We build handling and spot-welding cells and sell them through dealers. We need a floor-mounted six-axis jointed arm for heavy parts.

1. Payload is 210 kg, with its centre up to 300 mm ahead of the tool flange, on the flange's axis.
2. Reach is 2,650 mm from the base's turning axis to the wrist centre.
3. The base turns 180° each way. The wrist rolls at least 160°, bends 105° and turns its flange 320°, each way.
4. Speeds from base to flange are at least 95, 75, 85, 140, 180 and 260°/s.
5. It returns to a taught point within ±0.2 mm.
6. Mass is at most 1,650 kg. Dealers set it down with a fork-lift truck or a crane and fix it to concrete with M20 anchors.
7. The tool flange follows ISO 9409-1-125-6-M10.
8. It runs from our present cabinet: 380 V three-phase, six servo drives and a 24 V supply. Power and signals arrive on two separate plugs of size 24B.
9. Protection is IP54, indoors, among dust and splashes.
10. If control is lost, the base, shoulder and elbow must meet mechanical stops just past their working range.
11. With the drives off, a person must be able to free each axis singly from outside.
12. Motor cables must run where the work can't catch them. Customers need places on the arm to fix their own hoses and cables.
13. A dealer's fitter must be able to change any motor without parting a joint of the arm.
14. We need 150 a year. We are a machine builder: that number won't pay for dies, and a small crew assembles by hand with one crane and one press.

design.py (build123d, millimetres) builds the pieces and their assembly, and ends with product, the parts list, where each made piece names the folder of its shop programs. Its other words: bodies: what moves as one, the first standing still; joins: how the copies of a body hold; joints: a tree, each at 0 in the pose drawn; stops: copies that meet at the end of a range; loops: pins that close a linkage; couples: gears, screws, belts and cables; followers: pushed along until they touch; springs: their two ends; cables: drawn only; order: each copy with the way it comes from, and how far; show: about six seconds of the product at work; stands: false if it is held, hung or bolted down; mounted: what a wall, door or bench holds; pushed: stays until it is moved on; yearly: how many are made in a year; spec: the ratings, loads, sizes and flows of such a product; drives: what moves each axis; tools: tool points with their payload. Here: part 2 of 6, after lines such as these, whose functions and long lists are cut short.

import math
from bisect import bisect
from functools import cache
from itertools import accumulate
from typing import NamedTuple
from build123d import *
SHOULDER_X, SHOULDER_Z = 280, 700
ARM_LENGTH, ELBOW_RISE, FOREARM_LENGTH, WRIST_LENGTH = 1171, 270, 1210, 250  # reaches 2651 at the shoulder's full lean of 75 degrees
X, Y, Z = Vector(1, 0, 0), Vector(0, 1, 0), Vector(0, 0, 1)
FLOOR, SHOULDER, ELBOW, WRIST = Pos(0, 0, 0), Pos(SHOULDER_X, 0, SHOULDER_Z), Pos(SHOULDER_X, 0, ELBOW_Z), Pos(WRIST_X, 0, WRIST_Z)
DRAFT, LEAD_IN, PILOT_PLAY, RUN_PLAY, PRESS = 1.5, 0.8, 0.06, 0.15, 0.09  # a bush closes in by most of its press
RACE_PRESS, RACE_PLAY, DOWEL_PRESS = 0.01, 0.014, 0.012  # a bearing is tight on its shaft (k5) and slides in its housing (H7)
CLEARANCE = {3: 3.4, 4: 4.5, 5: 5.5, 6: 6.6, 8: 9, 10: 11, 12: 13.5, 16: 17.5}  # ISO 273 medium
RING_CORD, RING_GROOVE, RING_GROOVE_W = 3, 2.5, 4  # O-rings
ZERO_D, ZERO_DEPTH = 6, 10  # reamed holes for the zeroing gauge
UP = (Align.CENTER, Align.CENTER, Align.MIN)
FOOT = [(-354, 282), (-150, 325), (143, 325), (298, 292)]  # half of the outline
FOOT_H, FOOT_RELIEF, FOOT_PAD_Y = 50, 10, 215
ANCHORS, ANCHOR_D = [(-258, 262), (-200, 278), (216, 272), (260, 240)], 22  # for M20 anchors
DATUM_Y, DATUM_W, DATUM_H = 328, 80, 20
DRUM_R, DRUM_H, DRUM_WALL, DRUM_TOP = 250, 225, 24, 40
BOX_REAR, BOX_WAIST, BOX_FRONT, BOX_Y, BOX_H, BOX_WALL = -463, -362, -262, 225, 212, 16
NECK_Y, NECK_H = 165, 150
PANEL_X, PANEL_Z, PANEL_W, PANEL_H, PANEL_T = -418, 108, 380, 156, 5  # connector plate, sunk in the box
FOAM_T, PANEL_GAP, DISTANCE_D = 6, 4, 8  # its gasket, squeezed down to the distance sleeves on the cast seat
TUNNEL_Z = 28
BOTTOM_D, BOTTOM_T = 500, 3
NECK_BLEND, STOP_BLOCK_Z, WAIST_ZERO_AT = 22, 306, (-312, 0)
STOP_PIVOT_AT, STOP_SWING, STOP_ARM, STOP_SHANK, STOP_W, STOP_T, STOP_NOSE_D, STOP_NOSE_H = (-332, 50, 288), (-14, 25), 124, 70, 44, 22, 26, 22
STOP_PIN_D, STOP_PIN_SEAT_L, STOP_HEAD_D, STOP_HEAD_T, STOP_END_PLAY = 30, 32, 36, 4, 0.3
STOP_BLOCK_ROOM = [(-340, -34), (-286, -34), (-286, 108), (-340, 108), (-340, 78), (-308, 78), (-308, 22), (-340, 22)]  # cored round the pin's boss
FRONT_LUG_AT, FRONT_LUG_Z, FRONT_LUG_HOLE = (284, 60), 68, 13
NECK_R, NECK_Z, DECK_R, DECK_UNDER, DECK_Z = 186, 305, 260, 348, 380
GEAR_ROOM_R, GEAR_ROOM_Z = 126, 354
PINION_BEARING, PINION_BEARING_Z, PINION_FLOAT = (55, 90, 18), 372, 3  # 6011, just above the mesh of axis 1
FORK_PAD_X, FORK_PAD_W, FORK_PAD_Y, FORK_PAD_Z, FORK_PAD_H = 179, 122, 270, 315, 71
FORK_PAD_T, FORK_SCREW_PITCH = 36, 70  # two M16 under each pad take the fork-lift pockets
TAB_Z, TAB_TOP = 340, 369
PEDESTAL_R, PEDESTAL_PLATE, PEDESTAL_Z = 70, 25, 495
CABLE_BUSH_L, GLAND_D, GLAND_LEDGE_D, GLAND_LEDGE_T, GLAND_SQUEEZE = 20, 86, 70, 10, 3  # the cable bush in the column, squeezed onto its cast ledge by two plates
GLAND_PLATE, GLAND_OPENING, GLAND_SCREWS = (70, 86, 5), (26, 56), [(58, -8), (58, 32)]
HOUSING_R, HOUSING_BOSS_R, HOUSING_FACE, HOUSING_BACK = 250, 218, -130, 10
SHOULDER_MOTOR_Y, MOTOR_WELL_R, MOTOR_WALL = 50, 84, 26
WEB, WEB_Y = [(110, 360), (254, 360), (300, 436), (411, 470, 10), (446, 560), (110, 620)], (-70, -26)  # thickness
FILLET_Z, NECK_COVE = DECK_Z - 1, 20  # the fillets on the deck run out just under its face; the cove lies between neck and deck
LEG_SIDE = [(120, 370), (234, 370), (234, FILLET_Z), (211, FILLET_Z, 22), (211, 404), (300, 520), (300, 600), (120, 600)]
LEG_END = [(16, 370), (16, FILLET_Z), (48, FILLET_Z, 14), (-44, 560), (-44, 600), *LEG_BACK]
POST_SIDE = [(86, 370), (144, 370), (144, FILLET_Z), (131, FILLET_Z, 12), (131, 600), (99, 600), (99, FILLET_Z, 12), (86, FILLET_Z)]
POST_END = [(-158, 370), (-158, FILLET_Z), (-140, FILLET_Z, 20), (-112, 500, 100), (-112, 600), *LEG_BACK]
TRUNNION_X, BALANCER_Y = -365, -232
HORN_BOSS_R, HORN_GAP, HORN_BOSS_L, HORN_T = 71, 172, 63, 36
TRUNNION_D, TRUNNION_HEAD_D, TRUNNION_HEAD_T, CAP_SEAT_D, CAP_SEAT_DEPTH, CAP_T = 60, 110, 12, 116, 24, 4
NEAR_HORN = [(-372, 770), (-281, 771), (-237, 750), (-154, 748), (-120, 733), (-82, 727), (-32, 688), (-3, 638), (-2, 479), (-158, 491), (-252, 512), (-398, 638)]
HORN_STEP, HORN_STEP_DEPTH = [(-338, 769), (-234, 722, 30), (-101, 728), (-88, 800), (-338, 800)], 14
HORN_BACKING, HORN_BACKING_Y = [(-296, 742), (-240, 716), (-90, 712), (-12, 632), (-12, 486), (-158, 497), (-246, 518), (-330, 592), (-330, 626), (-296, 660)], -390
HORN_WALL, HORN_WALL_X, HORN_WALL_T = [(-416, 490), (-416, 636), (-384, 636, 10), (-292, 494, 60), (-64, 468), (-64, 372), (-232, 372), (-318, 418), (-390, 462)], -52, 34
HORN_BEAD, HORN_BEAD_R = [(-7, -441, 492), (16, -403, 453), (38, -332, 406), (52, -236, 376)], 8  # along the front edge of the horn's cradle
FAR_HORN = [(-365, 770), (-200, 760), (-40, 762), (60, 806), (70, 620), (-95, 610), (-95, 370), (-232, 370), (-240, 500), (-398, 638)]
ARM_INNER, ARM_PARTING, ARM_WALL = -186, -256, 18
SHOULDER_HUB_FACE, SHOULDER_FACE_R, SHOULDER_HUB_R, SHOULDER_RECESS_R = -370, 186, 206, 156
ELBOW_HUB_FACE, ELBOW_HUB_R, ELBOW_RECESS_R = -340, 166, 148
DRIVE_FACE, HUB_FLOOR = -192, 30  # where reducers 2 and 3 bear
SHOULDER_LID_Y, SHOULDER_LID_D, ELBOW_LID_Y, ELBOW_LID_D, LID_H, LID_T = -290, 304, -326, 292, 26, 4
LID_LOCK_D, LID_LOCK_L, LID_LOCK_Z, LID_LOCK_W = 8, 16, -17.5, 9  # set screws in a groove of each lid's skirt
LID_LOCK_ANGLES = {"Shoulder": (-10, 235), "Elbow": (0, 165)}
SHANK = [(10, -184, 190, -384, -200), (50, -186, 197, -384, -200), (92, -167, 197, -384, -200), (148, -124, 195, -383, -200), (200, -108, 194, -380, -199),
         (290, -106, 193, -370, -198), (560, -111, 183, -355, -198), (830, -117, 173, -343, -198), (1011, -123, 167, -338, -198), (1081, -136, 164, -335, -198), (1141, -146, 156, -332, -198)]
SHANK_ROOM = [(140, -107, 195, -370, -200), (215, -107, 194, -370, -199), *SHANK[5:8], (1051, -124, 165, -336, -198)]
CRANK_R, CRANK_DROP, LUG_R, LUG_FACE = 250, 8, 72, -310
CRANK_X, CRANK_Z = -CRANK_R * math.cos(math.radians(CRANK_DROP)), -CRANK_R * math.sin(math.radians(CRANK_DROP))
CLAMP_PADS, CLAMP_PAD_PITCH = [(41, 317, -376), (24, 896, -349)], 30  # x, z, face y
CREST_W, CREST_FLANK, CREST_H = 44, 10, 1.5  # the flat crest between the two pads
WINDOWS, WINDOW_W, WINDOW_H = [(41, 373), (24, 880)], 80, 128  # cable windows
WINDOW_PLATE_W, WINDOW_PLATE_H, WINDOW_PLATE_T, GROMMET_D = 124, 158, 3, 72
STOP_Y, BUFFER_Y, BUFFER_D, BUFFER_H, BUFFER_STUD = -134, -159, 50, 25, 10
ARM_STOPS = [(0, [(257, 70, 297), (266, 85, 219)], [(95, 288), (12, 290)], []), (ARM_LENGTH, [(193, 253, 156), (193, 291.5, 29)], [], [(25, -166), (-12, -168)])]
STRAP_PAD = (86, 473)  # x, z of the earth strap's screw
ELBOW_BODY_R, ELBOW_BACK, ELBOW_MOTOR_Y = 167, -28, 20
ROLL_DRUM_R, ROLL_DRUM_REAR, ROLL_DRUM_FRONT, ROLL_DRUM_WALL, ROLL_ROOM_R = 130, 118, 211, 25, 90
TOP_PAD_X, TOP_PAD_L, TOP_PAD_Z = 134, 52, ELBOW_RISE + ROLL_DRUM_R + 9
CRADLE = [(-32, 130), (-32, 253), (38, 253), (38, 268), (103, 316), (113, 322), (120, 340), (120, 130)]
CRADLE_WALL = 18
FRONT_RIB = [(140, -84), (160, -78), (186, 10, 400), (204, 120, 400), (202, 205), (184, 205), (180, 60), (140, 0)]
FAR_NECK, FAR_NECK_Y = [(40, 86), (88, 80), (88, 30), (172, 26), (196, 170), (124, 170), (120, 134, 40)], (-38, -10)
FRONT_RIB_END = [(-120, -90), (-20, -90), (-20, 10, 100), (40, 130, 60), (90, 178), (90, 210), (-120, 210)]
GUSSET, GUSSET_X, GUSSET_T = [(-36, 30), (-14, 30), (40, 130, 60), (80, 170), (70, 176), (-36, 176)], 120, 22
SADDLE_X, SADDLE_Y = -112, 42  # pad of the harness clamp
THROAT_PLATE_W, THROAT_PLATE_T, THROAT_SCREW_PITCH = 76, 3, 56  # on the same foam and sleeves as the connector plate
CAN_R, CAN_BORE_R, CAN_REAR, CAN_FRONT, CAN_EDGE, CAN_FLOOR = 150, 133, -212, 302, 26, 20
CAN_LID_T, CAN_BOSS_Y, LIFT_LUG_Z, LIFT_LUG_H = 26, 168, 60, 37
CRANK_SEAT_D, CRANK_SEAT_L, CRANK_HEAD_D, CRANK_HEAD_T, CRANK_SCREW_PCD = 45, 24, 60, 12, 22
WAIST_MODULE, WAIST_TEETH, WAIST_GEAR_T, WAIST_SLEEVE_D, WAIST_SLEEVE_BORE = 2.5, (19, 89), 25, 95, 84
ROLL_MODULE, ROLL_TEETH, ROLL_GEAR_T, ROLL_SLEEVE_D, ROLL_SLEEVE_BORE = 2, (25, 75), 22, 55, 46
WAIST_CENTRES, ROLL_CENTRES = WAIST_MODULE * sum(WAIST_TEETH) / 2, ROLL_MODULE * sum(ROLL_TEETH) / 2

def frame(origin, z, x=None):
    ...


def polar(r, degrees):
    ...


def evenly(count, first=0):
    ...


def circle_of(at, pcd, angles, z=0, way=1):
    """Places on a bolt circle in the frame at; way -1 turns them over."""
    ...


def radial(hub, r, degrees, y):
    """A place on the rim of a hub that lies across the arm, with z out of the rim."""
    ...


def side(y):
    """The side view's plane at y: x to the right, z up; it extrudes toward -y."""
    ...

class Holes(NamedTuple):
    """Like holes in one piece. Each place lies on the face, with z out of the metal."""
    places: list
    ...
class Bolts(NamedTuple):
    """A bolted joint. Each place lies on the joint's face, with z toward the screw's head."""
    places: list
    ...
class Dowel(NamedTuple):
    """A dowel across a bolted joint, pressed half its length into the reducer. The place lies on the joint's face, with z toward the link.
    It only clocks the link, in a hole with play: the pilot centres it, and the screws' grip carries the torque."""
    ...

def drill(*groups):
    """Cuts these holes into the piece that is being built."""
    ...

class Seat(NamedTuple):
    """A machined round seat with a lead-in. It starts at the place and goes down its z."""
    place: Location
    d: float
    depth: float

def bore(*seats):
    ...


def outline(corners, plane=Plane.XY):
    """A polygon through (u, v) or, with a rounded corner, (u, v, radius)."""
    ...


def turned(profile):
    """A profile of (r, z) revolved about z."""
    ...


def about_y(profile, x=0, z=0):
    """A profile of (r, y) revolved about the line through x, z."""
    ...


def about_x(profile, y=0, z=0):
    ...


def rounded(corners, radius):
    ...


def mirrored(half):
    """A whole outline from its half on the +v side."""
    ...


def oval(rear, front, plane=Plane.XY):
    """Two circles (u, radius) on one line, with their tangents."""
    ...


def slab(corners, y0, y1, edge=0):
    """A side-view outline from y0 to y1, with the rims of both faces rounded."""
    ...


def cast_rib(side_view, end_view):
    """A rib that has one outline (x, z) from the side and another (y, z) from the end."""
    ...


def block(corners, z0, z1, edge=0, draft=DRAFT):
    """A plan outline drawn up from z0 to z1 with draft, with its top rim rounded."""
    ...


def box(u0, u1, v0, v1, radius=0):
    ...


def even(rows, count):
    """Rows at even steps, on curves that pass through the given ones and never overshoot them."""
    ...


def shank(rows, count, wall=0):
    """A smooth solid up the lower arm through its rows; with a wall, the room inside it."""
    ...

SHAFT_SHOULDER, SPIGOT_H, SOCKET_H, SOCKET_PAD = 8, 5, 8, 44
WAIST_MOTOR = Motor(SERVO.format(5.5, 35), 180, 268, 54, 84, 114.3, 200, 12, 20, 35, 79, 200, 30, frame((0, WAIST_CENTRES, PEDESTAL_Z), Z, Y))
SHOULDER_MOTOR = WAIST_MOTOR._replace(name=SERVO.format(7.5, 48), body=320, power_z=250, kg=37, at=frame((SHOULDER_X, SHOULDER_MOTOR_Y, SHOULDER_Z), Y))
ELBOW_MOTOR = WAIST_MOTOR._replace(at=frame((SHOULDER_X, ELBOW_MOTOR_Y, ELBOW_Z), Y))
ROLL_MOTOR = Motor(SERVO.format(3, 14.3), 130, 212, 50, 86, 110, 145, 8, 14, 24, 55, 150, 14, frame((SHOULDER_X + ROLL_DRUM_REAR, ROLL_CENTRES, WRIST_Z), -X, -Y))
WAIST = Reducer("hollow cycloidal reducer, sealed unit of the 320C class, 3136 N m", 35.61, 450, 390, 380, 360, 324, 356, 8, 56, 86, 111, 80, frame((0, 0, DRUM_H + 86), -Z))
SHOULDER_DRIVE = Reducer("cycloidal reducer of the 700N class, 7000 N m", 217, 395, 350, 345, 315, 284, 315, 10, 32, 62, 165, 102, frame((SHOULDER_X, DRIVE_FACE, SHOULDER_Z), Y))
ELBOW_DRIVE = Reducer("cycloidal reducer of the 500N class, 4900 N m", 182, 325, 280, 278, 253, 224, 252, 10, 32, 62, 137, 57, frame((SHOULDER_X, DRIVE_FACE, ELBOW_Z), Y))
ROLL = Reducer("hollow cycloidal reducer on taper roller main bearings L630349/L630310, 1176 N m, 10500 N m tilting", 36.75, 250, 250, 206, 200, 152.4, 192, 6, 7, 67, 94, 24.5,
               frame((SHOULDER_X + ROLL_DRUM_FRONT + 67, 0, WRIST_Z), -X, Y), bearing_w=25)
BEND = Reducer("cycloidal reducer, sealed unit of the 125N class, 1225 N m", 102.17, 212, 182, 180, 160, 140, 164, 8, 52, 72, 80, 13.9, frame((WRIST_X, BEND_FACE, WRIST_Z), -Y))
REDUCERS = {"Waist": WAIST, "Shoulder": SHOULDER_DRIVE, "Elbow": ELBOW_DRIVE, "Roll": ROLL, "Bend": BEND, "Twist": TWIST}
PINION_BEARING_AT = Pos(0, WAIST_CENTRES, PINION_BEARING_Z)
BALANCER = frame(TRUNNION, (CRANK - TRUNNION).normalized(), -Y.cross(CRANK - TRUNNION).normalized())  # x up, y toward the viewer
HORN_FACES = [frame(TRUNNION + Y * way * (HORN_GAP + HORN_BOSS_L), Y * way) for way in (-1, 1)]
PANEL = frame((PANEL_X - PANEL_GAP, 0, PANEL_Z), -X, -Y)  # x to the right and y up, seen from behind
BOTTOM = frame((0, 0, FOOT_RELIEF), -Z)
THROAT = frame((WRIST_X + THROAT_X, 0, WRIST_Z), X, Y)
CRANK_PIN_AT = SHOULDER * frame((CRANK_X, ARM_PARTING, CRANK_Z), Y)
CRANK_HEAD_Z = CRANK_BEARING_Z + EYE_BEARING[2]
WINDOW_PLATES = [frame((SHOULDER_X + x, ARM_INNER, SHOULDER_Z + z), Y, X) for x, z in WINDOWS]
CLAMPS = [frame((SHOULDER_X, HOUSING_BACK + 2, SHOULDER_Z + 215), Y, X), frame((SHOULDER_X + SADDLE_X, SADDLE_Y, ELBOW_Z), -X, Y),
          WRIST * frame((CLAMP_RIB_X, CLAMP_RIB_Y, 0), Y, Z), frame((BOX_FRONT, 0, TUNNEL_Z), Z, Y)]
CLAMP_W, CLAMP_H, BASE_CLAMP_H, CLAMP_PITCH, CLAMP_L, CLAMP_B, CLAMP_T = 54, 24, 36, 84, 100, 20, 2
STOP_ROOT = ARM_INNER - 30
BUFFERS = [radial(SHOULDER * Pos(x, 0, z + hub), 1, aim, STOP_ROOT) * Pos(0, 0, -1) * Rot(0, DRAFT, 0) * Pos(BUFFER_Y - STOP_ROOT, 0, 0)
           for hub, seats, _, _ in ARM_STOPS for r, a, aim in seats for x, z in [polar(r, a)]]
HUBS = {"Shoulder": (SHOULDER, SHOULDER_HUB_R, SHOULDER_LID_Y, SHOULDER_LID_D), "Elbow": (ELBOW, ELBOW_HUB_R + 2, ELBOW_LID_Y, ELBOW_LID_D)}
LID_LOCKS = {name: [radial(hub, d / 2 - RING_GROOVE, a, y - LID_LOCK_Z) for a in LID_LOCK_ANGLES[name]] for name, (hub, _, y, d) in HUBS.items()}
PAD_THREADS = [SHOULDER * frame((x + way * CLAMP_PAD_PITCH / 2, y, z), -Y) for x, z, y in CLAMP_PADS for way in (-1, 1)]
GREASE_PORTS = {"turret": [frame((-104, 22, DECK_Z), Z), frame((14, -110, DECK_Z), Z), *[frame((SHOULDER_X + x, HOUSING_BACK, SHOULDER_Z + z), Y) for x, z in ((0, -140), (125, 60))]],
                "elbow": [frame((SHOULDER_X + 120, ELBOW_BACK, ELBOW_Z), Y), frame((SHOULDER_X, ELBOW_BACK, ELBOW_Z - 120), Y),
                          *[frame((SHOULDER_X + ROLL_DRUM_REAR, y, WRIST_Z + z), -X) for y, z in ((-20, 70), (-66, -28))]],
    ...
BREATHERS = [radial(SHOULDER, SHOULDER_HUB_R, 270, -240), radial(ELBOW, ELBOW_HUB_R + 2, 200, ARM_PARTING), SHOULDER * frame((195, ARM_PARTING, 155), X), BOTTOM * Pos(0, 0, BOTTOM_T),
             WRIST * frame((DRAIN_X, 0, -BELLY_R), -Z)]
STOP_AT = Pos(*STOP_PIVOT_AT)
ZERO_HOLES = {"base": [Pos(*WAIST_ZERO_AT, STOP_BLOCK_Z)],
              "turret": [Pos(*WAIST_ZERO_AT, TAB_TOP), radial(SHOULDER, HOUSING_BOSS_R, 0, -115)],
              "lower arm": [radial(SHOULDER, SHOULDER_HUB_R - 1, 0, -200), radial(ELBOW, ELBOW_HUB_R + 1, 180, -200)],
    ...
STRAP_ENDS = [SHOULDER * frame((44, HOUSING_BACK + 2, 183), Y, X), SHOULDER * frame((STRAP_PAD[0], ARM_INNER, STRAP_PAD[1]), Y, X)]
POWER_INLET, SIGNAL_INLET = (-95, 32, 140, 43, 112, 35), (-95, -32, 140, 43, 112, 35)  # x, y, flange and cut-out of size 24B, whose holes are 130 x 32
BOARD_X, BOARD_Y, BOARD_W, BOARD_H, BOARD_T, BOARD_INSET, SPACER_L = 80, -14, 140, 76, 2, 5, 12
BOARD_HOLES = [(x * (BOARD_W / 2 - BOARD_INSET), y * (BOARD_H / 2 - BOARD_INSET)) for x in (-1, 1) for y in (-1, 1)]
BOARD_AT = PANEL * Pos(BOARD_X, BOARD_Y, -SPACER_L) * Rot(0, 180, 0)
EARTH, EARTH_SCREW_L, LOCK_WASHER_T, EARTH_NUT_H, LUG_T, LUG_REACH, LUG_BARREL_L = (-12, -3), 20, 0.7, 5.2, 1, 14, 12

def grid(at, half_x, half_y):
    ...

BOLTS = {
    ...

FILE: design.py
    "Throat screw": Bolts(grid(THROAT, THROAT_SCREW_PITCH / 2, THROAT_SCREW_PITCH / 2), 5, PANEL_GAP + THROAT_PLATE_T, 16, "ISO7380"),
    "Can screw": Bolts(circle_of(BALANCER, 282, evenly(12, 15), CAN_FRONT - CAN_LID_T), 8, CAN_LID_T - 9, 35),
    "Trunnion screw": Bolts([p for f in HORN_FACES for p in circle_of(f, 88, evenly(4, 45), -CAP_SEAT_DEPTH)], 8, TRUNNION_HEAD_T, 25),
    "Crank screw": Bolts(circle_of(CRANK_PIN_AT, CRANK_SCREW_PCD, evenly(3), -CRANK_SEAT_L), 10, CRANK_SEAT_L + CRANK_HEAD_Z + CRANK_HEAD_T, 90),
    "Gland screw": Bolts([Pos(way * x, y, PEDESTAL_Z) for way in (1, -1) for x, y in GLAND_SCREWS], 6, GLAND_PLATE[2], 16),
    "Window screw": Bolts([p for w in WINDOW_PLATES for p in grid(w, 52, 68)], 6, WINDOW_PLATE_T, 12, "ISO7380"),
    "Clamp screw": Bolts([c * Pos(x * CLAMP_PITCH / 2, 0) for c in CLAMPS for x in (-1, 1)], 6, CLAMP_T, 16),
    "Bottom screw": Bolts(circle_of(BOTTOM, 476, evenly(8, 22.5)), 6, BOTTOM_T, 16, "ISO7380"),
    "Panel screw": Bolts([PANEL * Pos(x, y, -PANEL_GAP) for x in (-178, -60, 60, 178) for y in (-70, 70)], 5, PANEL_GAP + PANEL_T, 20),
    "Inlet screw": Bolts([p for x, y, w, h, _, _ in (POWER_INLET, SIGNAL_INLET) for p in grid(PANEL * Pos(x, y, PANEL_T), w / 2 - 5, 16)], 4, 5, 10),
    "Board screw": Bolts([BOARD_AT * Pos(x, y) for x, y in BOARD_HOLES], 3, BOARD_T, 8, "ISO7045"),
    "Strap screw": Bolts(STRAP_ENDS, 6, LOCK_WASHER_T + LUG_T, 12),
}
# One dowel clocks each reducer's case and one its output: circle and angle of the first, then of the second.
DOWEL_SPOTS = {"Waist": (420, 0, 296, 150), "Shoulder": (373, 0, 246, 10), "Elbow": (303, 0, 190, 11.25), "Roll": (232, 180, 134, 0), "Bend": (198, 11.25, 98, 0), "Twist": (146, 0, 84, 0)}
DOWEL_SIZES = {"Main dowel": (10, 24), "Wrist dowel": (8, 16)}


def dowel_kind(joint):
    return "Main dowel" if joint in ("Waist", "Shoulder", "Elbow") else "Wrist dowel"


def dowel(joint, part):
    r, (case_pcd, case_angle, output_pcd, output_angle) = REDUCERS[joint], DOWEL_SPOTS[joint]
    face = (r.front, -1) if r is BEND else (r.seat, 1)
    (place,) = circle_of(r.at, case_pcd, [case_angle], *face) if part == "case" else circle_of(r.at, output_pcd, [output_angle], 0, -1)
    return Dowel(place, *DOWEL_SIZES[dowel_kind(joint)])


def some(name, first, last):
    return BOLTS[name]._replace(places=BOLTS[name].places[first:last])


def plug_holes(places, origin, wall):
    return Holes([origin.inverse() * p for p in places], 10, wall, tapped=True, through=True, pitch=1)


def ports(link, origin, first, last, wall):
    return plug_holes(GREASE_PORTS[link][first:last], origin, wall)


def zero_holes(link, origin):
    return Holes([origin.inverse() * p for p in ZERO_HOLES[link]], ZERO_D, ZERO_DEPTH, reamed=True)


def lifting(places, d):
    """Threads for eye bolts or fork-lift pockets."""
    return Holes(places, d, 1.5 * d, tapped=True)


# ======================================================================== base
BASE_SEAT, STOP_SEAT = Seat(Pos(0, 0, DRUM_H), WAIST.pilot_d, DRUM_TOP), Seat(STOP_AT, STOP_PIN_D, STOP_PIN_SEAT_L)
BASE_HOLES = [Holes([Pos(x, y * way, FOOT_H) for x, y in ANCHORS for way in (1, -1)], ANCHOR_D, FOOT_H, through=True),
              zero_holes("base", FLOOR), dowel("Waist", "case").cleared(FLOOR),
              BOLTS["Stop screw"].tapped(FLOOR), Holes([Pos(*FRONT_LUG_AT, FRONT_LUG_Z)], FRONT_LUG_HOLE, FRONT_LUG_Z - FOOT_RELIEF, through=True),
              Holes([Pos(p.position.X, p.position.Y, FOOT_RELIEF) * Rot(180, 0, 0) for p in BOLTS["Clamp screw"].places[6:]], 6, TUNNEL_Z - FOOT_RELIEF, tapped=True, through=True),
              BOLTS["Waist case screw"].tapped(FLOOR), BOLTS["Bottom screw"].tapped(FLOOR), BOLTS["Panel screw"].tapped(FLOOR)]


def foot_outline():
    (a, b, c, d) = FOOT
    return mirrored([(*a, 24), (*b, 300), (*c, 300), (*d, 64)])


def box_outline():
    return mirrored([(BOX_REAR, BOX_Y, 14), (BOX_WAIST, BOX_Y, 60), (BOX_FRONT, NECK_Y + 6, 14)])


@cache
def foot_pads():
    with BuildPart() as pads:
        extrude(outline(foot_outline(), Plane.XY.offset(FOOT_RELIEF)), amount=-FOOT_RELIEF, taper=DRAFT)
        with Locations(((FOOT[1][0] + FOOT[2][0]) / 2, 0)):
            Box(FOOT[2][0] - FOOT[1][0], 800, 100, mode=Mode.SUBTRACT)
        Box(800, 2 * FOOT_PAD_Y, 100, mode=Mode.SUBTRACT)
    return pads.part


def datum_pad(reach=0):
    """The milled face on the far edge that squares the base on its floor plate."""
    with BuildPart() as pad:
        extrude(outline([(-DATUM_W / 2 - 1, FOOT_RELIEF), (DATUM_W / 2 + 1, FOOT_RELIEF), (DATUM_W / 2, FOOT_RELIEF + DATUM_H), (-DATUM_W / 2, FOOT_RELIEF + DATUM_H)], side(DATUM_Y + reach)), amount=reach + 10)
    return pad.part


def neck_blend():
    """Rounds the trough between the connector box and the drum."""
    floor, top = NECK_H, NECK_H + 80
    with BuildPart() as trough:
        add(slab(box(BOX_FRONT - 4, 0, floor, top, NECK_BLEND), -BOX_Y, BOX_Y))
        add(turned(box(DRUM_R - 1, 2 * DRUM_R, floor, top, NECK_BLEND)), mode=Mode.INTERSECT)
    with BuildPart() as blend:
        add(block(box(BOX_FRONT - 16, -154, 14 - NECK_Y, NECK_Y - 14, 4), floor - 10, floor + NECK_BLEND + 4))
        add(trough.part, mode=Mode.SUBTRACT)
    return blend.part


@cache
def base_skin():
    with BuildPart() as base:
        add(block(foot_outline(), FOOT_RELIEF, FOOT_H, 7))
        add(turned([(0, FOOT_H - 5), (DRUM_R + 20, FOOT_H - 5), (DRUM_R + 20, FOOT_H), (DRUM_R + 3, FOOT_H, 14), (DRUM_R - 1, DRUM_H, 3), (0, DRUM_H)]))
        add(block(box_outline(), FOOT_RELIEF, BOX_H, 9, draft=1))
        add(block(box(BOX_FRONT - 20, -150, -NECK_Y, NECK_Y, 12), FOOT_H - 5, NECK_H, 10))
        add(neck_blend())
        # front pad and lug
        add(block(box(200, 265, -78, 78, 10), FOOT_H - 5, 147, 6))
        add(block(box(240, 308, 34, 86, 20), FOOT_RELIEF, FRONT_LUG_Z, 4))
        # the stepped block under the turret's rear tab, and a blank round boss
        add(block(box(-369, -286, -58, -14, 5), BOX_H - 5, 298, 6))
        add(block(box(-357, -268, -22, 126, 5), BOX_H - 5, STOP_BLOCK_Z, 4))
        add(block(box(-276, -245, -20, 38, 4), BOX_H - 5, 250, 3))
        add(block(box(BOX_FRONT - 20, -215, -100, 100, 8), NECK_H - 5, BOX_H - 1, 3))
        add(Pos(-407, 112) * turned([(0, BOX_H - 5), (37, BOX_H - 5), (35, 250, 3), (0, 250)]))
        add(foot_pads())
        add(datum_pad())
    return base.part


@cache
def base_room():
    """Drum, tunnel, connector box and the sunk seat of its plate."""
    inner, under = DRUM_R - DRUM_WALL, DRUM_H - DRUM_TOP
    with BuildPart() as room:
        add(turned([(0, -1), (inner, -1), (inner, under, 12), (0, under)]))
        extrude(outline(box(-NECK_Y + 24, NECK_Y - 24, TUNNEL_Z, NECK_H - 20, 14), Plane.YZ.offset(-150)), amount=-150)
        extrude(outline(box(-78, 78, NECK_H - 40, under - 4, 14), Plane.YZ.offset(-150)), amount=-150)
        add(block(rounded(STOP_BLOCK_ROOM, 8), BOX_H - 30, 270, 4))
        add(block(mirrored([(PANEL_X + 24, BOX_Y - BOX_WALL - 6, 8), (BOX_WAIST - 4, BOX_Y - BOX_WALL - 6, 40), (BOX_FRONT - BOX_WALL - 4, NECK_Y - 6, 8)]), 27, BOX_H - BOX_WALL, 6, draft=0))
        extrude(outline(box(-PANEL_W / 2 + 24, PANEL_W / 2 - 24, PANEL_Z - PANEL_H / 2 + 16, PANEL_Z + PANEL_H / 2 - 16, 8), Plane.YZ.offset(PANEL_X - 1)), amount=26)
        extrude(outline(box(-BOX_Y + 26, BOX_Y - 26, PANEL_Z - PANEL_H / 2 - 4, PANEL_Z + PANEL_H / 2 + 6, 10), Plane.YZ.offset(PANEL_X)), amount=-50)
    return room.part


def stop_slot():
    """From the pivot: each wall lies along a flank of the lever at one end of its swing, and runs out behind it."""
    near, far = ([Vector(along, way * STOP_W / 2).rotate(Axis.Z, angle) for along in (100, 12)] + [Vector(-STOP_W, way * (STOP_W / 2 + 4))] for way, angle in zip((-1, 1), STOP_SWING))
    return outline([(p.X, p.Y) for p in near + far[::-1]])

def make_base():
    with BuildPart() as base:
        add(base_skin())
        add(base_room(), mode=Mode.SUBTRACT)
        extrude(STOP_AT * stop_slot(), amount=STOP_T, mode=Mode.SUBTRACT)
        bore(BASE_SEAT, STOP_SEAT)
        drill(*BASE_HOLES)
    return base.part


STOP_LEVER_SEATS = {"head": Seat(Pos(0, 0, STOP_T), STOP_HEAD_D + 1, STOP_HEAD_T + STOP_END_PLAY), "pin": Seat(Pos(0, 0, STOP_T - STOP_HEAD_T - STOP_END_PLAY), STOP_PIN_D, STOP_T)}


def stop_lever_outline():
    with BuildSketch() as sketch:
        add([oval((0, STOP_W / 2), (STOP_SHANK, STOP_W / 2)), oval((STOP_SHANK, STOP_W / 2), (STOP_ARM, STOP_NOSE_D / 2 + 1))])
    return sketch.sketch


def make_stop_lever():
    with BuildPart() as lever:
        extrude(stop_lever_outline(), amount=STOP_T)
        with Locations((STOP_ARM, 0, STOP_T)):
            Cylinder(STOP_NOSE_D / 2, STOP_NOSE_H, align=UP)
        bore(*STOP_LEVER_SEATS.values())
    return lever.part


# ======================================================================== turret
TURRET_SEATS = {
    "waist": Seat(frame((0, 0, NECK_Z), -Z), WAIST.out_d, WAIST.at.position.Z - NECK_Z),
    "sleeve": Seat(frame((0, 0, GEAR_ROOM_Z), -Z), WAIST_SLEEVE_D + 0.2, 16),
    "waist motor": Seat(WAIST_MOTOR.at, WAIST_MOTOR.spigot_d, SPIGOT_H + 2),
    "pinion": Seat(PINION_BEARING_AT * Pos(0, 0, PINION_BEARING[2] + PINION_FLOAT), PINION_BEARING[1] + RACE_PLAY, PINION_BEARING[2] + 2 * PINION_FLOAT),
    "shoulder": Seat(frame((SHOULDER_X, HOUSING_FACE, SHOULDER_Z), -Y), SHOULDER_DRIVE.pilot_d, 16),
    "shoulder motor": Seat(SHOULDER_MOTOR.at, SHOULDER_MOTOR.spigot_d, SPIGOT_H + 2),
    "near cap": Seat(HORN_FACES[0], CAP_SEAT_D, CAP_SEAT_DEPTH), "near pin": Seat(HORN_FACES[0] * Pos(0, 0, -CAP_SEAT_DEPTH), TRUNNION_D, HORN_BOSS_L - CAP_SEAT_DEPTH),
    "far cap": Seat(HORN_FACES[1], CAP_SEAT_D, CAP_SEAT_DEPTH), "far pin": Seat(HORN_FACES[1] * Pos(0, 0, -CAP_SEAT_DEPTH), TRUNNION_D, HORN_BOSS_L - CAP_SEAT_DEPTH)}
SHOULDER_ROOM_Y = DRIVE_FACE + SHOULDER_DRIVE.length + 12
TURRET_HOLES = [BOLTS["Waist output screw"].tapped(FLOOR), BOLTS["Waist motor screw"].tapped(FLOOR, PEDESTAL_PLATE), BOLTS["Shoulder case screw"].tapped(FLOOR),
                BOLTS["Shoulder motor screw"].tapped(FLOOR), BOLTS["Trunnion screw"].tapped(FLOOR), some("Clamp screw", 0, 2).tapped(FLOOR), some("Strap screw", 0, 1).tapped(FLOOR),
                BOLTS["Gland screw"].tapped(FLOOR), dowel("Waist", "output").cleared(FLOOR), dowel("Shoulder", "case").cleared(FLOOR),
                Holes(ZERO_HOLES["turret"][:1], ZERO_D, TAB_TOP - TAB_Z, through=True, reamed=True), Holes(ZERO_HOLES["turret"][1:], ZERO_D, ZERO_DEPTH, reamed=True),
                lifting([p * Pos(way * FORK_SCREW_PITCH / 2, 0) for p in grid(frame((0, 0, FORK_PAD_Z), -Z), FORK_PAD_X, FORK_PAD_Y - FORK_PAD_T / 2) for way in (-1, 1)]
                        + [radial(SHOULDER, HOUSING_R, 90, -83)], 16),
                ports("turret", FLOOR, 0, 2, DECK_Z - GEAR_ROOM_Z), ports("turret", FLOOR, 2, 4, HOUSING_BACK - SHOULDER_ROOM_Y)]


@cache
def near_horn():
    inner = BALANCER_Y - HORN_GAP - 10
    face = inner - HORN_T
    with BuildPart() as horn:
        add(slab([(x, z, r) for (x, z), r in zip(NEAR_HORN, (12, 40, 40, 60, 60, 50, 70, 60, 10, 200, 12, 12))], face, inner, 8))
        add(slab(HORN_STEP, face - 20, face + HORN_STEP_DEPTH, 5), mode=Mode.SUBTRACT)
        # forked rib and two oval pads
        add(slab([(-320, 712, 7), (-203, 652, 30), (-72, 710, 7), (-52, 688, 7), (-172, 640, 26), (-146, 560, 200), (-134, 494, 7), (-162, 496, 7), (-176, 575, 140), (-232, 642, 140), (-326, 680, 7)], face - 13, face + 10, 6))
        for z in (545, 609):
            add(slab(box(-131, -41, z - 17, z + 17, 16.5), face - 6, face + 10, 4))
        add(slab(rounded(HORN_BACKING, 20), inner - 14, HORN_BACKING_Y, 6))
        extrude(outline(HORN_WALL, Plane.YZ.offset(HORN_WALL_X)), amount=HORN_WALL_T)
        # the cradle that sweeps in to the deck, under the can at its lowest
        top = [(-252, face + 2, 516), (-3, face + 2, 483), (-3, inner + 16, 560), (-240, inner + 16, 590)]
        knee = [(-243, -402, 478), (18, -406, 446), (6, -374, 490), (-236, -376, 524)]
        shin = [(-198, -325, 412), (40, -335, 400), (16, -290, 446), (-198, -298, 442)]
        foot = [(-195, -150, 372), (54, -240, 372), (30, -150, 410), (-195, -70, 416)]
        sections = [Wire.make_polygon(s) for s in (top, knee, shin, foot)]
        flanks = [f for a, b in zip(sections, sections[1:]) for f in (Face.make_surface_from_curves(p, q) for p, q in zip(a.edges(), b.edges()))]
        ends = [Face.make_surface_from_curves(Edge.make_line(s[0], s[1]), Edge.make_line(s[3], s[2])) for s in (top, foot)]
        add(Solid(Shell(flanks + ends)).fix())
        edge = Edge.make_spline([Vector(p) for p in HORN_BEAD])
        sweep(Plane(edge @ 0, z_dir=edge % 0) * disc(2 * HORN_BEAD_R), edge)
    return horn.part


@cache
def housing_rim():
    """The rib round the upper part of the shoulder housing, from stop lug to web."""
    with BuildPart() as rim:
        add(about_y([(190, -100), (HOUSING_R, -100, 8), (HOUSING_R, -66, 8), (190, -52)], SHOULDER_X, SHOULDER_Z))
        split(bisect_by=Plane.XY.offset(SHOULDER_Z - 90))
    return rim.part


@cache
def turret_skin():
    at = dict(x=SHOULDER_X, z=SHOULDER_Z)
    with BuildPart() as turret:
        # deck with its four side pads and rear tab
        add(turned([(0, NECK_Z), (NECK_R, NECK_Z, 2), (NECK_R + 1, DECK_UNDER, NECK_COVE), (DECK_R, DECK_UNDER, 4), (DECK_R, 364, 5), (DECK_R - 14, DECK_Z, 12), (0, DECK_Z)]))
        for x in (-FORK_PAD_X, FORK_PAD_X):
            pad = box(x - FORK_PAD_W / 2, x + FORK_PAD_W / 2, FORK_PAD_Z, FORK_PAD_Z + FORK_PAD_H, 10)
            web = box(x - FORK_PAD_W / 2 + 6, x + FORK_PAD_W / 2 - 6, DECK_UNDER + 4, DECK_Z - 3, 6)
            add([slab(pad, -FORK_PAD_Y, -FORK_PAD_Y + FORK_PAD_T, 3), slab(pad, FORK_PAD_Y - FORK_PAD_T, FORK_PAD_Y, 3), slab(web, -FORK_PAD_Y + 20, FORK_PAD_Y - 20)])
        add(block(box(-329, -240, -40, 40, 10), TAB_Z, TAB_TOP, 3))
        # cable column and the pedestal of motor 1
        add(block(box(-PEDESTAL_R, PEDESTAL_R, -PEDESTAL_R, WAIST_CENTRES + PEDESTAL_R, PEDESTAL_R - 4), DECK_Z - 5, PEDESTAL_Z - 10, draft=1))
        for way in (-1, 1):  # lightening between the two wells
            add(block(box(way * 62 - 34, way * 62 + 34, 48, 80, 15), DECK_Z, PEDESTAL_Z, draft=0), mode=Mode.SUBTRACT)
        add(block(box(-92, 92, -PEDESTAL_R - 2, WAIST_CENTRES + 92, 20), PEDESTAL_Z - PEDESTAL_PLATE, PEDESTAL_Z))
        # shoulder housing on its web, post and leg, with the dog hanging in front
        add(about_y([(0, HOUSING_FACE), (HOUSING_BOSS_R - 2, HOUSING_FACE, 3), (HOUSING_BOSS_R, -66, 8), (208, -56, 20), (202, HOUSING_BACK, 24), (0, HOUSING_BACK)], **at))
        add(housing_rim())
        add(slab(box(SHOULDER_X - 96, SHOULDER_X + 96, SHOULDER_Z - 96, SHOULDER_Z + 96, 20), HOUSING_BACK - 5, SHOULDER_MOTOR_Y))
        add(slab(WEB, *WEB_Y))
        add(cast_rib(POST_SIDE, POST_END))
        add(slab([(196, 370), (196, 314, 6), (283, 314, 8), (312, 337, 8), (312, 433, 8), (392, 462), (380, 520), (250, 520), (222, 440, 60)], -82, -42, 5))
        add(cast_rib(LEG_SIDE, LEG_END))
        add(block(box(225, 256, -150, -110, 6), 335, 352, 2))
        # stop lugs of axis 2, and the pad of the harness clamp
        add(slab([(498, 674), (534, 631, 6), (517, 582, 30), (474, 564, 20), (440, 572), (478, 610)], -178, -80, 3))
        add(slab([(38, 855, 4), (119, 857), (80, 790), (52, 745)], -178, -80, 3))
        add(slab(box(SHOULDER_X - 56, SHOULDER_X + 56, SHOULDER_Z + 170, SHOULDER_Z + 232, 8), HOUSING_BACK - 28, HOUSING_BACK + 2, 3))
        # horns
        add(near_horn())
        add(slab([(x, z, r) for (x, z), r in zip(FAR_HORN, (12, 300, 200, 10, 10, 40, 10, 10, 60, 12))], BALANCER_Y + HORN_GAP + 4, BALANCER_Y + HORN_GAP + 4 + HORN_T, 8))
        for face in HORN_FACES:
            add(face * turned([(0, 0), (HORN_BOSS_R, 0), (HORN_BOSS_R, -HORN_BOSS_L, 3), (0, -HORN_BOSS_L)]))
    return turret.part


@cache
def turret_room():
    """Gear room, cable way, pinion well and the room of reducer 2."""
    reducer_r, seat = SHOULDER_DRIVE.pilot_d / 2, TURRET_SEATS["pinion"]
    cored, top, ledge = seat.d / 2 - 3, seat.place.position.Z, PEDESTAL_Z - CABLE_BUSH_L - GLAND_LEDGE_T
    with BuildPart() as room:
        add(turned([(0, NECK_Z - 1), (GEAR_ROOM_R, NECK_Z - 1), (GEAR_ROOM_R, GEAR_ROOM_Z, 3), (WAIST_SLEEVE_BORE / 2, GEAR_ROOM_Z), (WAIST_SLEEVE_BORE / 2, ledge - 14),
                    (GLAND_LEDGE_D / 2, ledge, 6), (GLAND_LEDGE_D / 2, ledge + GLAND_LEDGE_T, 2), (GLAND_D / 2, ledge + GLAND_LEDGE_T), (GLAND_D / 2, PEDESTAL_Z + 1), (0, PEDESTAL_Z + 1)]))
        add(Pos(0, WAIST_CENTRES) * turned([(0, NECK_Z - 1), (32, NECK_Z - 1), (32, top - seat.depth - 10), (cored, top - seat.depth), (cored, top), (48, top),
                                            (48, PEDESTAL_Z + 1), (0, PEDESTAL_Z + 1)]))
        add(about_y([(0, HOUSING_FACE - 1), (reducer_r - 4, HOUSING_FACE - 1), (reducer_r - 4, HOUSING_FACE + 14), (reducer_r + 3, HOUSING_FACE + 14), (reducer_r + 3, HOUSING_FACE + 34),
                     (reducer_r + 12, HOUSING_FACE + 44), (reducer_r + 10, SHOULDER_ROOM_Y, 8), (MOTOR_WELL_R, SHOULDER_ROOM_Y, 6), (MOTOR_WELL_R, SHOULDER_MOTOR_Y - MOTOR_WALL, 6),
                     (50, SHOULDER_MOTOR_Y - MOTOR_WALL), (50, SHOULDER_MOTOR_Y + 1), (0, SHOULDER_MOTOR_Y + 1)], SHOULDER_X, SHOULDER_Z))
    return room.part


def make_turret():
    with BuildPart() as turret:
        add(turret_skin())
        add(turret_room(), mode=Mode.SUBTRACT)
        bore(*TURRET_SEATS.values())
        drill(*TURRET_HOLES)
    return turret.part


# ======================================================================== lower arm
HUB_FLOOR_Y = DRIVE_FACE - HUB_FLOOR
ARM_SEATS = {
    "shoulder": Seat(frame((0, ARM_INNER, 0), Y), SHOULDER_DRIVE.out_d, ARM_INNER - DRIVE_FACE),
    "elbow": Seat(frame((0, ARM_INNER, ARM_LENGTH), Y), ELBOW_DRIVE.out_d, ARM_INNER - DRIVE_FACE),
    "pin": Seat(SHOULDER.inverse() * CRANK_PIN_AT, CRANK_SEAT_D, CRANK_SEAT_L),
    "shoulder lid": Seat(frame((0, SHOULDER_LID_Y, 0), -Y), SHOULDER_LID_D, LID_H),
    "elbow lid": Seat(frame((0, ELBOW_LID_Y, ARM_LENGTH), -Y), ELBOW_LID_D, LID_H)}
SPOT_FACE, HUB_RELIEF, HUB_LAND = 2, 4, 58  # the reducers bear on a ring


def lid_lock_holes(name):
    """A thread at the lid, and a plain hole from the hub's rim down to it."""
    _, rim, _, d = HUBS[name]
    thread, deep = LID_LOCK_L + 4, rim - d / 2 + RING_GROOVE
    at = lambda z: [SHOULDER.inverse() * p * Pos(0, 0, z) for p in LID_LOCKS[name]]
    return [Holes(at(deep), CLEARANCE[LID_LOCK_D], deep - thread), Holes(at(thread), LID_LOCK_D, thread, tapped=True, through=True)]


ARM_HOLES = [BOLTS["Shoulder output screw"].cleared(SHOULDER, HUB_FLOOR + SPOT_FACE), BOLTS["Elbow output screw"].cleared(SHOULDER, HUB_FLOOR + SPOT_FACE),
             dowel("Shoulder", "output").cleared(SHOULDER), dowel("Elbow", "output").cleared(SHOULDER), zero_holes("lower arm", SHOULDER),
             BOLTS["Window screw"].tapped(SHOULDER), some("Strap screw", 1, 2).tapped(SHOULDER), Holes([SHOULDER.inverse() * b for b in BUFFERS], BUFFER_STUD, 15, tapped=True),
             *lid_lock_holes("Shoulder"), *lid_lock_holes("Elbow"), plug_holes(BREATHERS[:3], SHOULDER, 30), lifting([radial(Pos(0, 0, ARM_LENGTH), ELBOW_HUB_R + 1, 90, -205)], 12),
             BOLTS["Crank screw"].tapped(SHOULDER),
             Holes([SHOULDER.inverse() * p for p in PAD_THREADS], 8, 34, tapped=True, through=True)]


def boss_y(corners, y0, y1, edge=0):
    """A side-view outline drawn from y0 to y1, narrowing by the draft."""
    with BuildPart() as part:
        extrude(outline(corners, side(y0)), amount=y0 - y1, taper=DRAFT)
        if edge:
            fillet(part.faces().sort_by(Axis.Y)[0 if y1 < y0 else -1].edges(), edge)
    return part.part


def stop_outline(hub, seats, outer, inner):
    first, second = ([tuple(Vector(*polar(r, a)) + Vector(*polar(way * (BUFFER_D / 2 + 1), aim + 90)))[:2] for way in (-1, 1)] for r, a, aim in seats)
    return [(x, z + hub) for x, z in first + outer + second + inner]


def recess(mouth_y, mouth_r, lid_y, lid_d, z, hollow_r=0):
    """A hub's recess as cast: down to the lid's seat, then on to the floor that is bolted. A thick rim is hollowed behind the lid."""
    floor, r, under = HUB_FLOOR_Y - SPOT_FACE, lid_d / 2, lid_y + LID_H + 10
    behind = [(r - 4, under, 3), (r + 14, under, 3), (r + 16, lid_y - 30, 6), (hollow_r - 2, lid_y - 30, 6), (hollow_r, floor, 6)] if hollow_r else [(r - 8, floor, 6)]
    return about_y([(0, mouth_y - 20), (mouth_r + 4, mouth_y - 20), (mouth_r + 3, mouth_y), (mouth_r, mouth_y + 3), (r + 1.5, lid_y), (r - 4, lid_y), *behind, (0, floor)], z=z)


@cache
def arm_recesses():
    """The shoulder's hollow leaves a full wall round the balancer's lug, and a web for each set screw."""
    with BuildPart() as shoulder:
        add(recess(SHOULDER_HUB_FACE, SHOULDER_RECESS_R, SHOULDER_LID_Y, SHOULDER_LID_D, 0, SHOULDER_HUB_R - ARM_WALL))
        with BuildPart(mode=Mode.SUBTRACT):
            add(about_y(box(0, LUG_R + 6 + ARM_WALL, SHOULDER_LID_Y - 40, DRIVE_FACE), CRANK_X, CRANK_Z))
            add([Rot(0, -a, 0) * slab(box(0, SHOULDER_HUB_R, -13, 13), SHOULDER_LID_Y - 40, SHOULDER_LID_Y + LID_H + 6) for a in LID_LOCK_ANGLES["Shoulder"]])
            add(about_y([(0, SHOULDER_HUB_FACE), (SHOULDER_RECESS_R + 6, SHOULDER_HUB_FACE), (SHOULDER_RECESS_R + 6, SHOULDER_LID_Y + 6), (0, SHOULDER_LID_Y + 6)]), mode=Mode.SUBTRACT)
            add(about_y(box(0, SHOULDER_LID_D / 2, SHOULDER_HUB_FACE, DRIVE_FACE)), mode=Mode.SUBTRACT)
    return [shoulder.part, recess(ELBOW_HUB_FACE, ELBOW_RECESS_R, ELBOW_LID_Y, ELBOW_LID_D, ARM_LENGTH)]


def crest():
    """The flat strip along the shank's outer face, from pad to pad."""
    (x0, z0, _), (x1, z1, _) = CLAMP_PADS
    rows, half, foot = even(SHANK, 110), CREST_W / 2, CREST_W / 2 + 3 * CREST_FLANK
    sections = []
    for z in (z0 + (z1 - z0) * k / 4 for k in range(5)):
        x, y = x0 + (x1 - x0) * (z - z0) / (z1 - z0), min(rows, key=lambda row: abs(row[0] - z))[3] - CREST_H
        sections.append(Wire.make_polygon([(x - half, y, z), (x + half, y, z), (x + foot, y + 6 * CREST_H, z), (x - foot, y + 6 * CREST_H, z)]))
    return Solid.make_loft(sections)


@cache
def arm_skin():
    with BuildPart() as arm:
        add(shank(SHANK, 29))
        split(bisect_by=side(SHOULDER_HUB_FACE), keep=Keep.BOTTOM)
        add(about_y([(0, SHOULDER_HUB_FACE), (SHOULDER_FACE_R - 4, SHOULDER_HUB_FACE, 14), (SHOULDER_HUB_R - 3, SHOULDER_HUB_FACE + 40, 50), (SHOULDER_HUB_R, ARM_PARTING),
                     (SHOULDER_HUB_R - 2, ARM_INNER), (0, ARM_INNER)]))
        add(about_y([(0, ELBOW_HUB_FACE), (ELBOW_HUB_R, ELBOW_HUB_FACE, 6), (ELBOW_HUB_R + 2, ARM_PARTING), (ELBOW_HUB_R, ARM_INNER), (0, ARM_INNER)], z=ARM_LENGTH))
        # the balancer's lug, scalloped on both sides
        add(boss_y([(-222, -108, 4), (-200, -112, 30), (-130, -158, 8), (-60, 0, 8), (-140, 118, 8), (-198, 57, 30), (-222, 49, 4)], ARM_PARTING, SHOULDER_HUB_FACE + 1, 7))
        add(about_y([(0, LUG_FACE), (LUG_R - 1, LUG_FACE, 5), (LUG_R + 1, ARM_PARTING), (0, ARM_PARTING)], CRANK_X, CRANK_Z))
        add(about_y([(0, LUG_FACE), (LUG_R + 2, LUG_FACE, 6), (LUG_R + 8, SHOULDER_HUB_FACE - 20), (0, SHOULDER_HUB_FACE - 20)], CRANK_X - 8, CRANK_Z + 4), mode=Mode.SUBTRACT)
        add(about_y([(0, ARM_PARTING), (LUG_R + 4, ARM_PARTING), (LUG_R + 7, ARM_INNER + 10), (0, ARM_INNER + 10)], CRANK_X, CRANK_Z), mode=Mode.SUBTRACT)
        add(crest())
        # pads for cable clamps outside, lands for the window plates, the earth strap and the stops inside
        for x, z, y in CLAMP_PADS:
            add(boss_y(box(x - 33, x + 33, z - 18, z + 18, 17.5), y + 20, y, 4))
        for x, z in WINDOWS:
            add(boss_y(box(x - WINDOW_PLATE_W / 2 - 3, x + WINDOW_PLATE_W / 2 + 3, z - WINDOW_PLATE_H / 2 - 2, z + WINDOW_PLATE_H / 2 + 2, 12), ARM_INNER - 24, ARM_INNER))
        add(boss_y(box(STRAP_PAD[0] - 14, STRAP_PAD[0] + 14, STRAP_PAD[1] - 14, STRAP_PAD[1] + 14, 13), ARM_INNER - 24, ARM_INNER))
        for stop in ARM_STOPS:
            add(boss_y(stop_outline(*stop), STOP_ROOT, STOP_Y))
    return arm.part


@cache
def arm_room():
    with BuildPart() as room:
        add(shank(SHANK_ROOM, 12, ARM_WALL))
        add([about_y(box(0, r, SHOULDER_HUB_FACE, ARM_INNER), z=z) for r, z in ((SHOULDER_HUB_R - 4, 0), (ELBOW_HUB_R, ARM_LENGTH))], mode=Mode.SUBTRACT)
        for x, z in WINDOWS:
            add(slab(box(x - WINDOW_W / 2, x + WINDOW_W / 2, z - WINDOW_H / 2, z + WINDOW_H / 2, 14), ARM_INNER - 50, ARM_INNER + 1))
    return room.part


def hub_reliefs():
    return [s.place * turned([(0, 0), (s.d / 2 - HUB_LAND, 0), (s.d / 2 - HUB_LAND - 2, -s.depth - HUB_RELIEF, 2), (0, -s.depth - HUB_RELIEF)]) for s in (ARM_SEATS["shoulder"], ARM_SEATS["elbow"])]


def make_lower_arm():
    with BuildPart() as arm:
        add(arm_skin())
        add([arm_room(), *arm_recesses(), *hub_reliefs()], mode=Mode.SUBTRACT)
        bore(*ARM_SEATS.values())
        drill(*ARM_HOLES)
    return arm.part


# ======================================================================== elbow housing
ROLL_SEAL, ROLL_SEAL_AT = (ROLL_SLEEVE_D, 70, 8), 13  # the cable bush sits in the same bore, behind the seal
ELBOW_ROOM_Y = DRIVE_FACE + ELBOW_DRIVE.length + 7
ELBOW_SEATS = {
    "elbow": Seat(frame((0, HOUSING_FACE, 0), -Y), ELBOW_DRIVE.pilot_d, 16),
    "elbow motor": Seat(ELBOW.inverse() * ELBOW_MOTOR.at, ELBOW_MOTOR.spigot_d, SPIGOT_H + 2),
    "roll": Seat(frame((ROLL_DRUM_FRONT, 0, ELBOW_RISE), X), ROLL.pilot_d, ROLL.length - ROLL.seat + 2),
    "roll motor": Seat(ELBOW.inverse() * ROLL_MOTOR.at, ROLL_MOTOR.spigot_d, SPIGOT_H + 2),
    "seal": Seat(frame((ROLL_DRUM_REAR, 0, ELBOW_RISE), -X), ROLL_SEAL[1], ROLL_SEAL_AT + ROLL_SEAL[2])}

ELBOW_HOLES = [BOLTS["Elbow case screw"].tapped(ELBOW), BOLTS["Elbow motor screw"].tapped(ELBOW), BOLTS["Roll case screw"].tapped(ELBOW), BOLTS["Roll motor screw"].tapped(ELBOW),
               dowel("Elbow", "case").cleared(ELBOW), dowel("Roll", "case").cleared(ELBOW), zero_holes("elbow", ELBOW), lifting([Pos(TOP_PAD_X + 20, 0, TOP_PAD_Z)], 12),
               some("Clamp screw", 2, 4).tapped(ELBOW, 16), ports("elbow", ELBOW, 0, 2, ELBOW_BACK - ELBOW_ROOM_Y), ports("elbow", ELBOW, 2, 4, ROLL_DRUM_WALL)]


@cache
def cradle():
    """The drum's near wall, carried on behind it round the wrist cables."""
    with BuildPart() as wall:
        add(about_x([(0, CRADLE[0][0]), (ROLL_DRUM_R, CRADLE[0][0]), (ROLL_DRUM_R, ROLL_DRUM_REAR + 8), (0, ROLL_DRUM_REAR + 8)], z=ELBOW_RISE))
        add(slab(box(CRADLE[0][0], CRADLE[2][0], 140, CRADLE[2][1] - 28), -ROLL_DRUM_R + 6, -40, 3))
        add(about_x([(0, CRADLE[0][0] - 1), (ROLL_DRUM_R - CRADLE_WALL, CRADLE[0][0] - 1), (ROLL_DRUM_R - CRADLE_WALL, ROLL_DRUM_REAR + 9), (0, ROLL_DRUM_REAR + 9)], z=ELBOW_RISE), mode=Mode.SUBTRACT)
        add(slab(CRADLE[:-2] + [(ROLL_DRUM_REAR + 8, 352), (ROLL_DRUM_REAR + 8, 130)], -ROLL_DRUM_R - 1, ELBOW_BACK - 6), mode=Mode.INTERSECT)
    return wall.part


def cradle_blend():
    """The web that sweeps up from the body of axis 3 into the cradle."""
    with BuildPart() as web:
        add(about_y([(ELBOW_BODY_R - 8, -122), (ELBOW_BODY_R + 3, -122), (ELBOW_BODY_R + 6, -94, 20), (230, -90), (230, -66), (ELBOW_BODY_R - 8, -66)]))
        add(slab([(30, 130), (30, 200), (ROLL_DRUM_REAR + 10, 200), (ROLL_DRUM_REAR + 10, 92)], -125, -60), mode=Mode.INTERSECT)
        add(about_x(box(0, ROLL_DRUM_R - CRADLE_WALL / 2, 0, ROLL_DRUM_FRONT), z=ELBOW_RISE), mode=Mode.SUBTRACT)
    return web.part


def front_rib():
    with BuildPart() as rib:
        add(slab(FRONT_RIB, -114, ROLL_CENTRES, 5))
        extrude(outline(FRONT_RIB_END, Plane.YZ), amount=ROLL_DRUM_FRONT, mode=Mode.INTERSECT)
    return rib.part


@cache
def elbow_skin():
    with BuildPart() as elbow:
        add(about_y([(0, HOUSING_FACE), (ELBOW_BODY_R, HOUSING_FACE, 2), (ELBOW_BODY_R + 2, -92, 20), (ELBOW_BODY_R - 5, ELBOW_BACK, 14), (0, ELBOW_BACK)]))
        add(slab(box(-94, 94, -94, 94, 20), ELBOW_BACK - 5, ELBOW_MOTOR_Y))
        # drum of axis 4 with its top pad, and the bulge that carries motor 4
        add(about_x([(0, ROLL_DRUM_REAR), (ROLL_DRUM_R, ROLL_DRUM_REAR, 8), (ROLL_DRUM_R, ROLL_DRUM_FRONT, 2), (0, ROLL_DRUM_FRONT)], z=ELBOW_RISE))
        extrude(outline(box(ROLL_CENTRES - 70, ROLL_CENTRES + 70, ELBOW_RISE - 70, ELBOW_RISE + 70, 18), Plane.YZ.offset(ROLL_DRUM_REAR)), amount=34)
        add(about_x([(0, ROLL_DRUM_REAR + 30), (62, ROLL_DRUM_REAR + 30), (46, ROLL_DRUM_FRONT - 3, 10), (0, ROLL_DRUM_FRONT - 3)], ROLL_CENTRES, ELBOW_RISE))
        add(block(box(TOP_PAD_X, TOP_PAD_X + TOP_PAD_L, -36, 36, 6), ELBOW_RISE + ROLL_DRUM_R - 14, TOP_PAD_Z, 3))
        add([cradle(), cradle_blend()])
        # neck, gusset and front rib between the two drums
        add([slab([(100, 60), (172, 40), (196, 170), (124, 170)], -96, -70, 8), slab(FAR_NECK, *FAR_NECK_Y, 4)])
        extrude(outline(GUSSET, Plane.YZ.offset(GUSSET_X)), amount=GUSSET_T)
        add(front_rib())
        add(slab([(-84, 140), (-30, 208), (-20, 140)], -70, -44, 3))
        # stop lugs of axis 3, and the pad of the harness clamp
        add(slab([polar(169, 133), (*polar(204, 137.6), 4), (*polar(204, 153.8), 4), polar(169, 153.8), polar(169, 143)], -178, -100, 3))
        add(slab([polar(169, 10.7), (*polar(204, 10.7), 4), (*polar(212, 25.7), 4), polar(169, 31), polar(169, 21)], -178, -100, 3))
        add([slab([polar(150, a), polar(180, a), polar(180, b), polar(150, b)], -126, -100) for a, b in ((137, 152), (12, 27))])
        add(slab(box(SADDLE_X, SADDLE_X + 16, -18, 18, 4), ELBOW_BACK - 5, SADDLE_Y + CLAMP_L / 2 + 4))
    return elbow.part


@cache
def elbow_room():
    """The rooms of reducers 3 and 4 and of the spur stage."""
    reducer_r, floor = ELBOW_DRIVE.pilot_d / 2, ROLL_DRUM_REAR + ROLL_DRUM_WALL
    with BuildPart() as room:
        add(about_y([(0, HOUSING_FACE - 1), (reducer_r - 4, HOUSING_FACE - 1), (reducer_r - 4, HOUSING_FACE + 14), (reducer_r + 3, HOUSING_FACE + 14), (reducer_r + 3, ELBOW_ROOM_Y, 5),
                     (MOTOR_WELL_R, ELBOW_ROOM_Y, 6), (MOTOR_WELL_R, ELBOW_MOTOR_Y - MOTOR_WALL, 6), (50, ELBOW_MOTOR_Y - MOTOR_WALL), (50, ELBOW_MOTOR_Y + 1), (0, ELBOW_MOTOR_Y + 1)]))
        add(about_x([(0, ROLL_DRUM_REAR - 1), (30, ROLL_DRUM_REAR - 1), (30, floor), (ROLL_ROOM_R, floor, 6), (ROLL_ROOM_R, ROLL_DRUM_FRONT + 1), (0, ROLL_DRUM_FRONT + 1)], z=ELBOW_RISE))
        add(about_x([(0, ROLL_DRUM_REAR - 1), (48, ROLL_DRUM_REAR - 1), (48, floor), (30, floor + 18), (30, ROLL_DRUM_FRONT - 24, 8), (0, ROLL_DRUM_FRONT - 24)], ROLL_CENTRES, ELBOW_RISE))
    return room.part


def make_elbow_housing():
    with BuildPart() as elbow:
        add(elbow_skin())
        add(elbow_room(), mode=Mode.SUBTRACT)
        bore(*ELBOW_SEATS.values())
        drill(*ELBOW_HOLES)
    return elbow.part
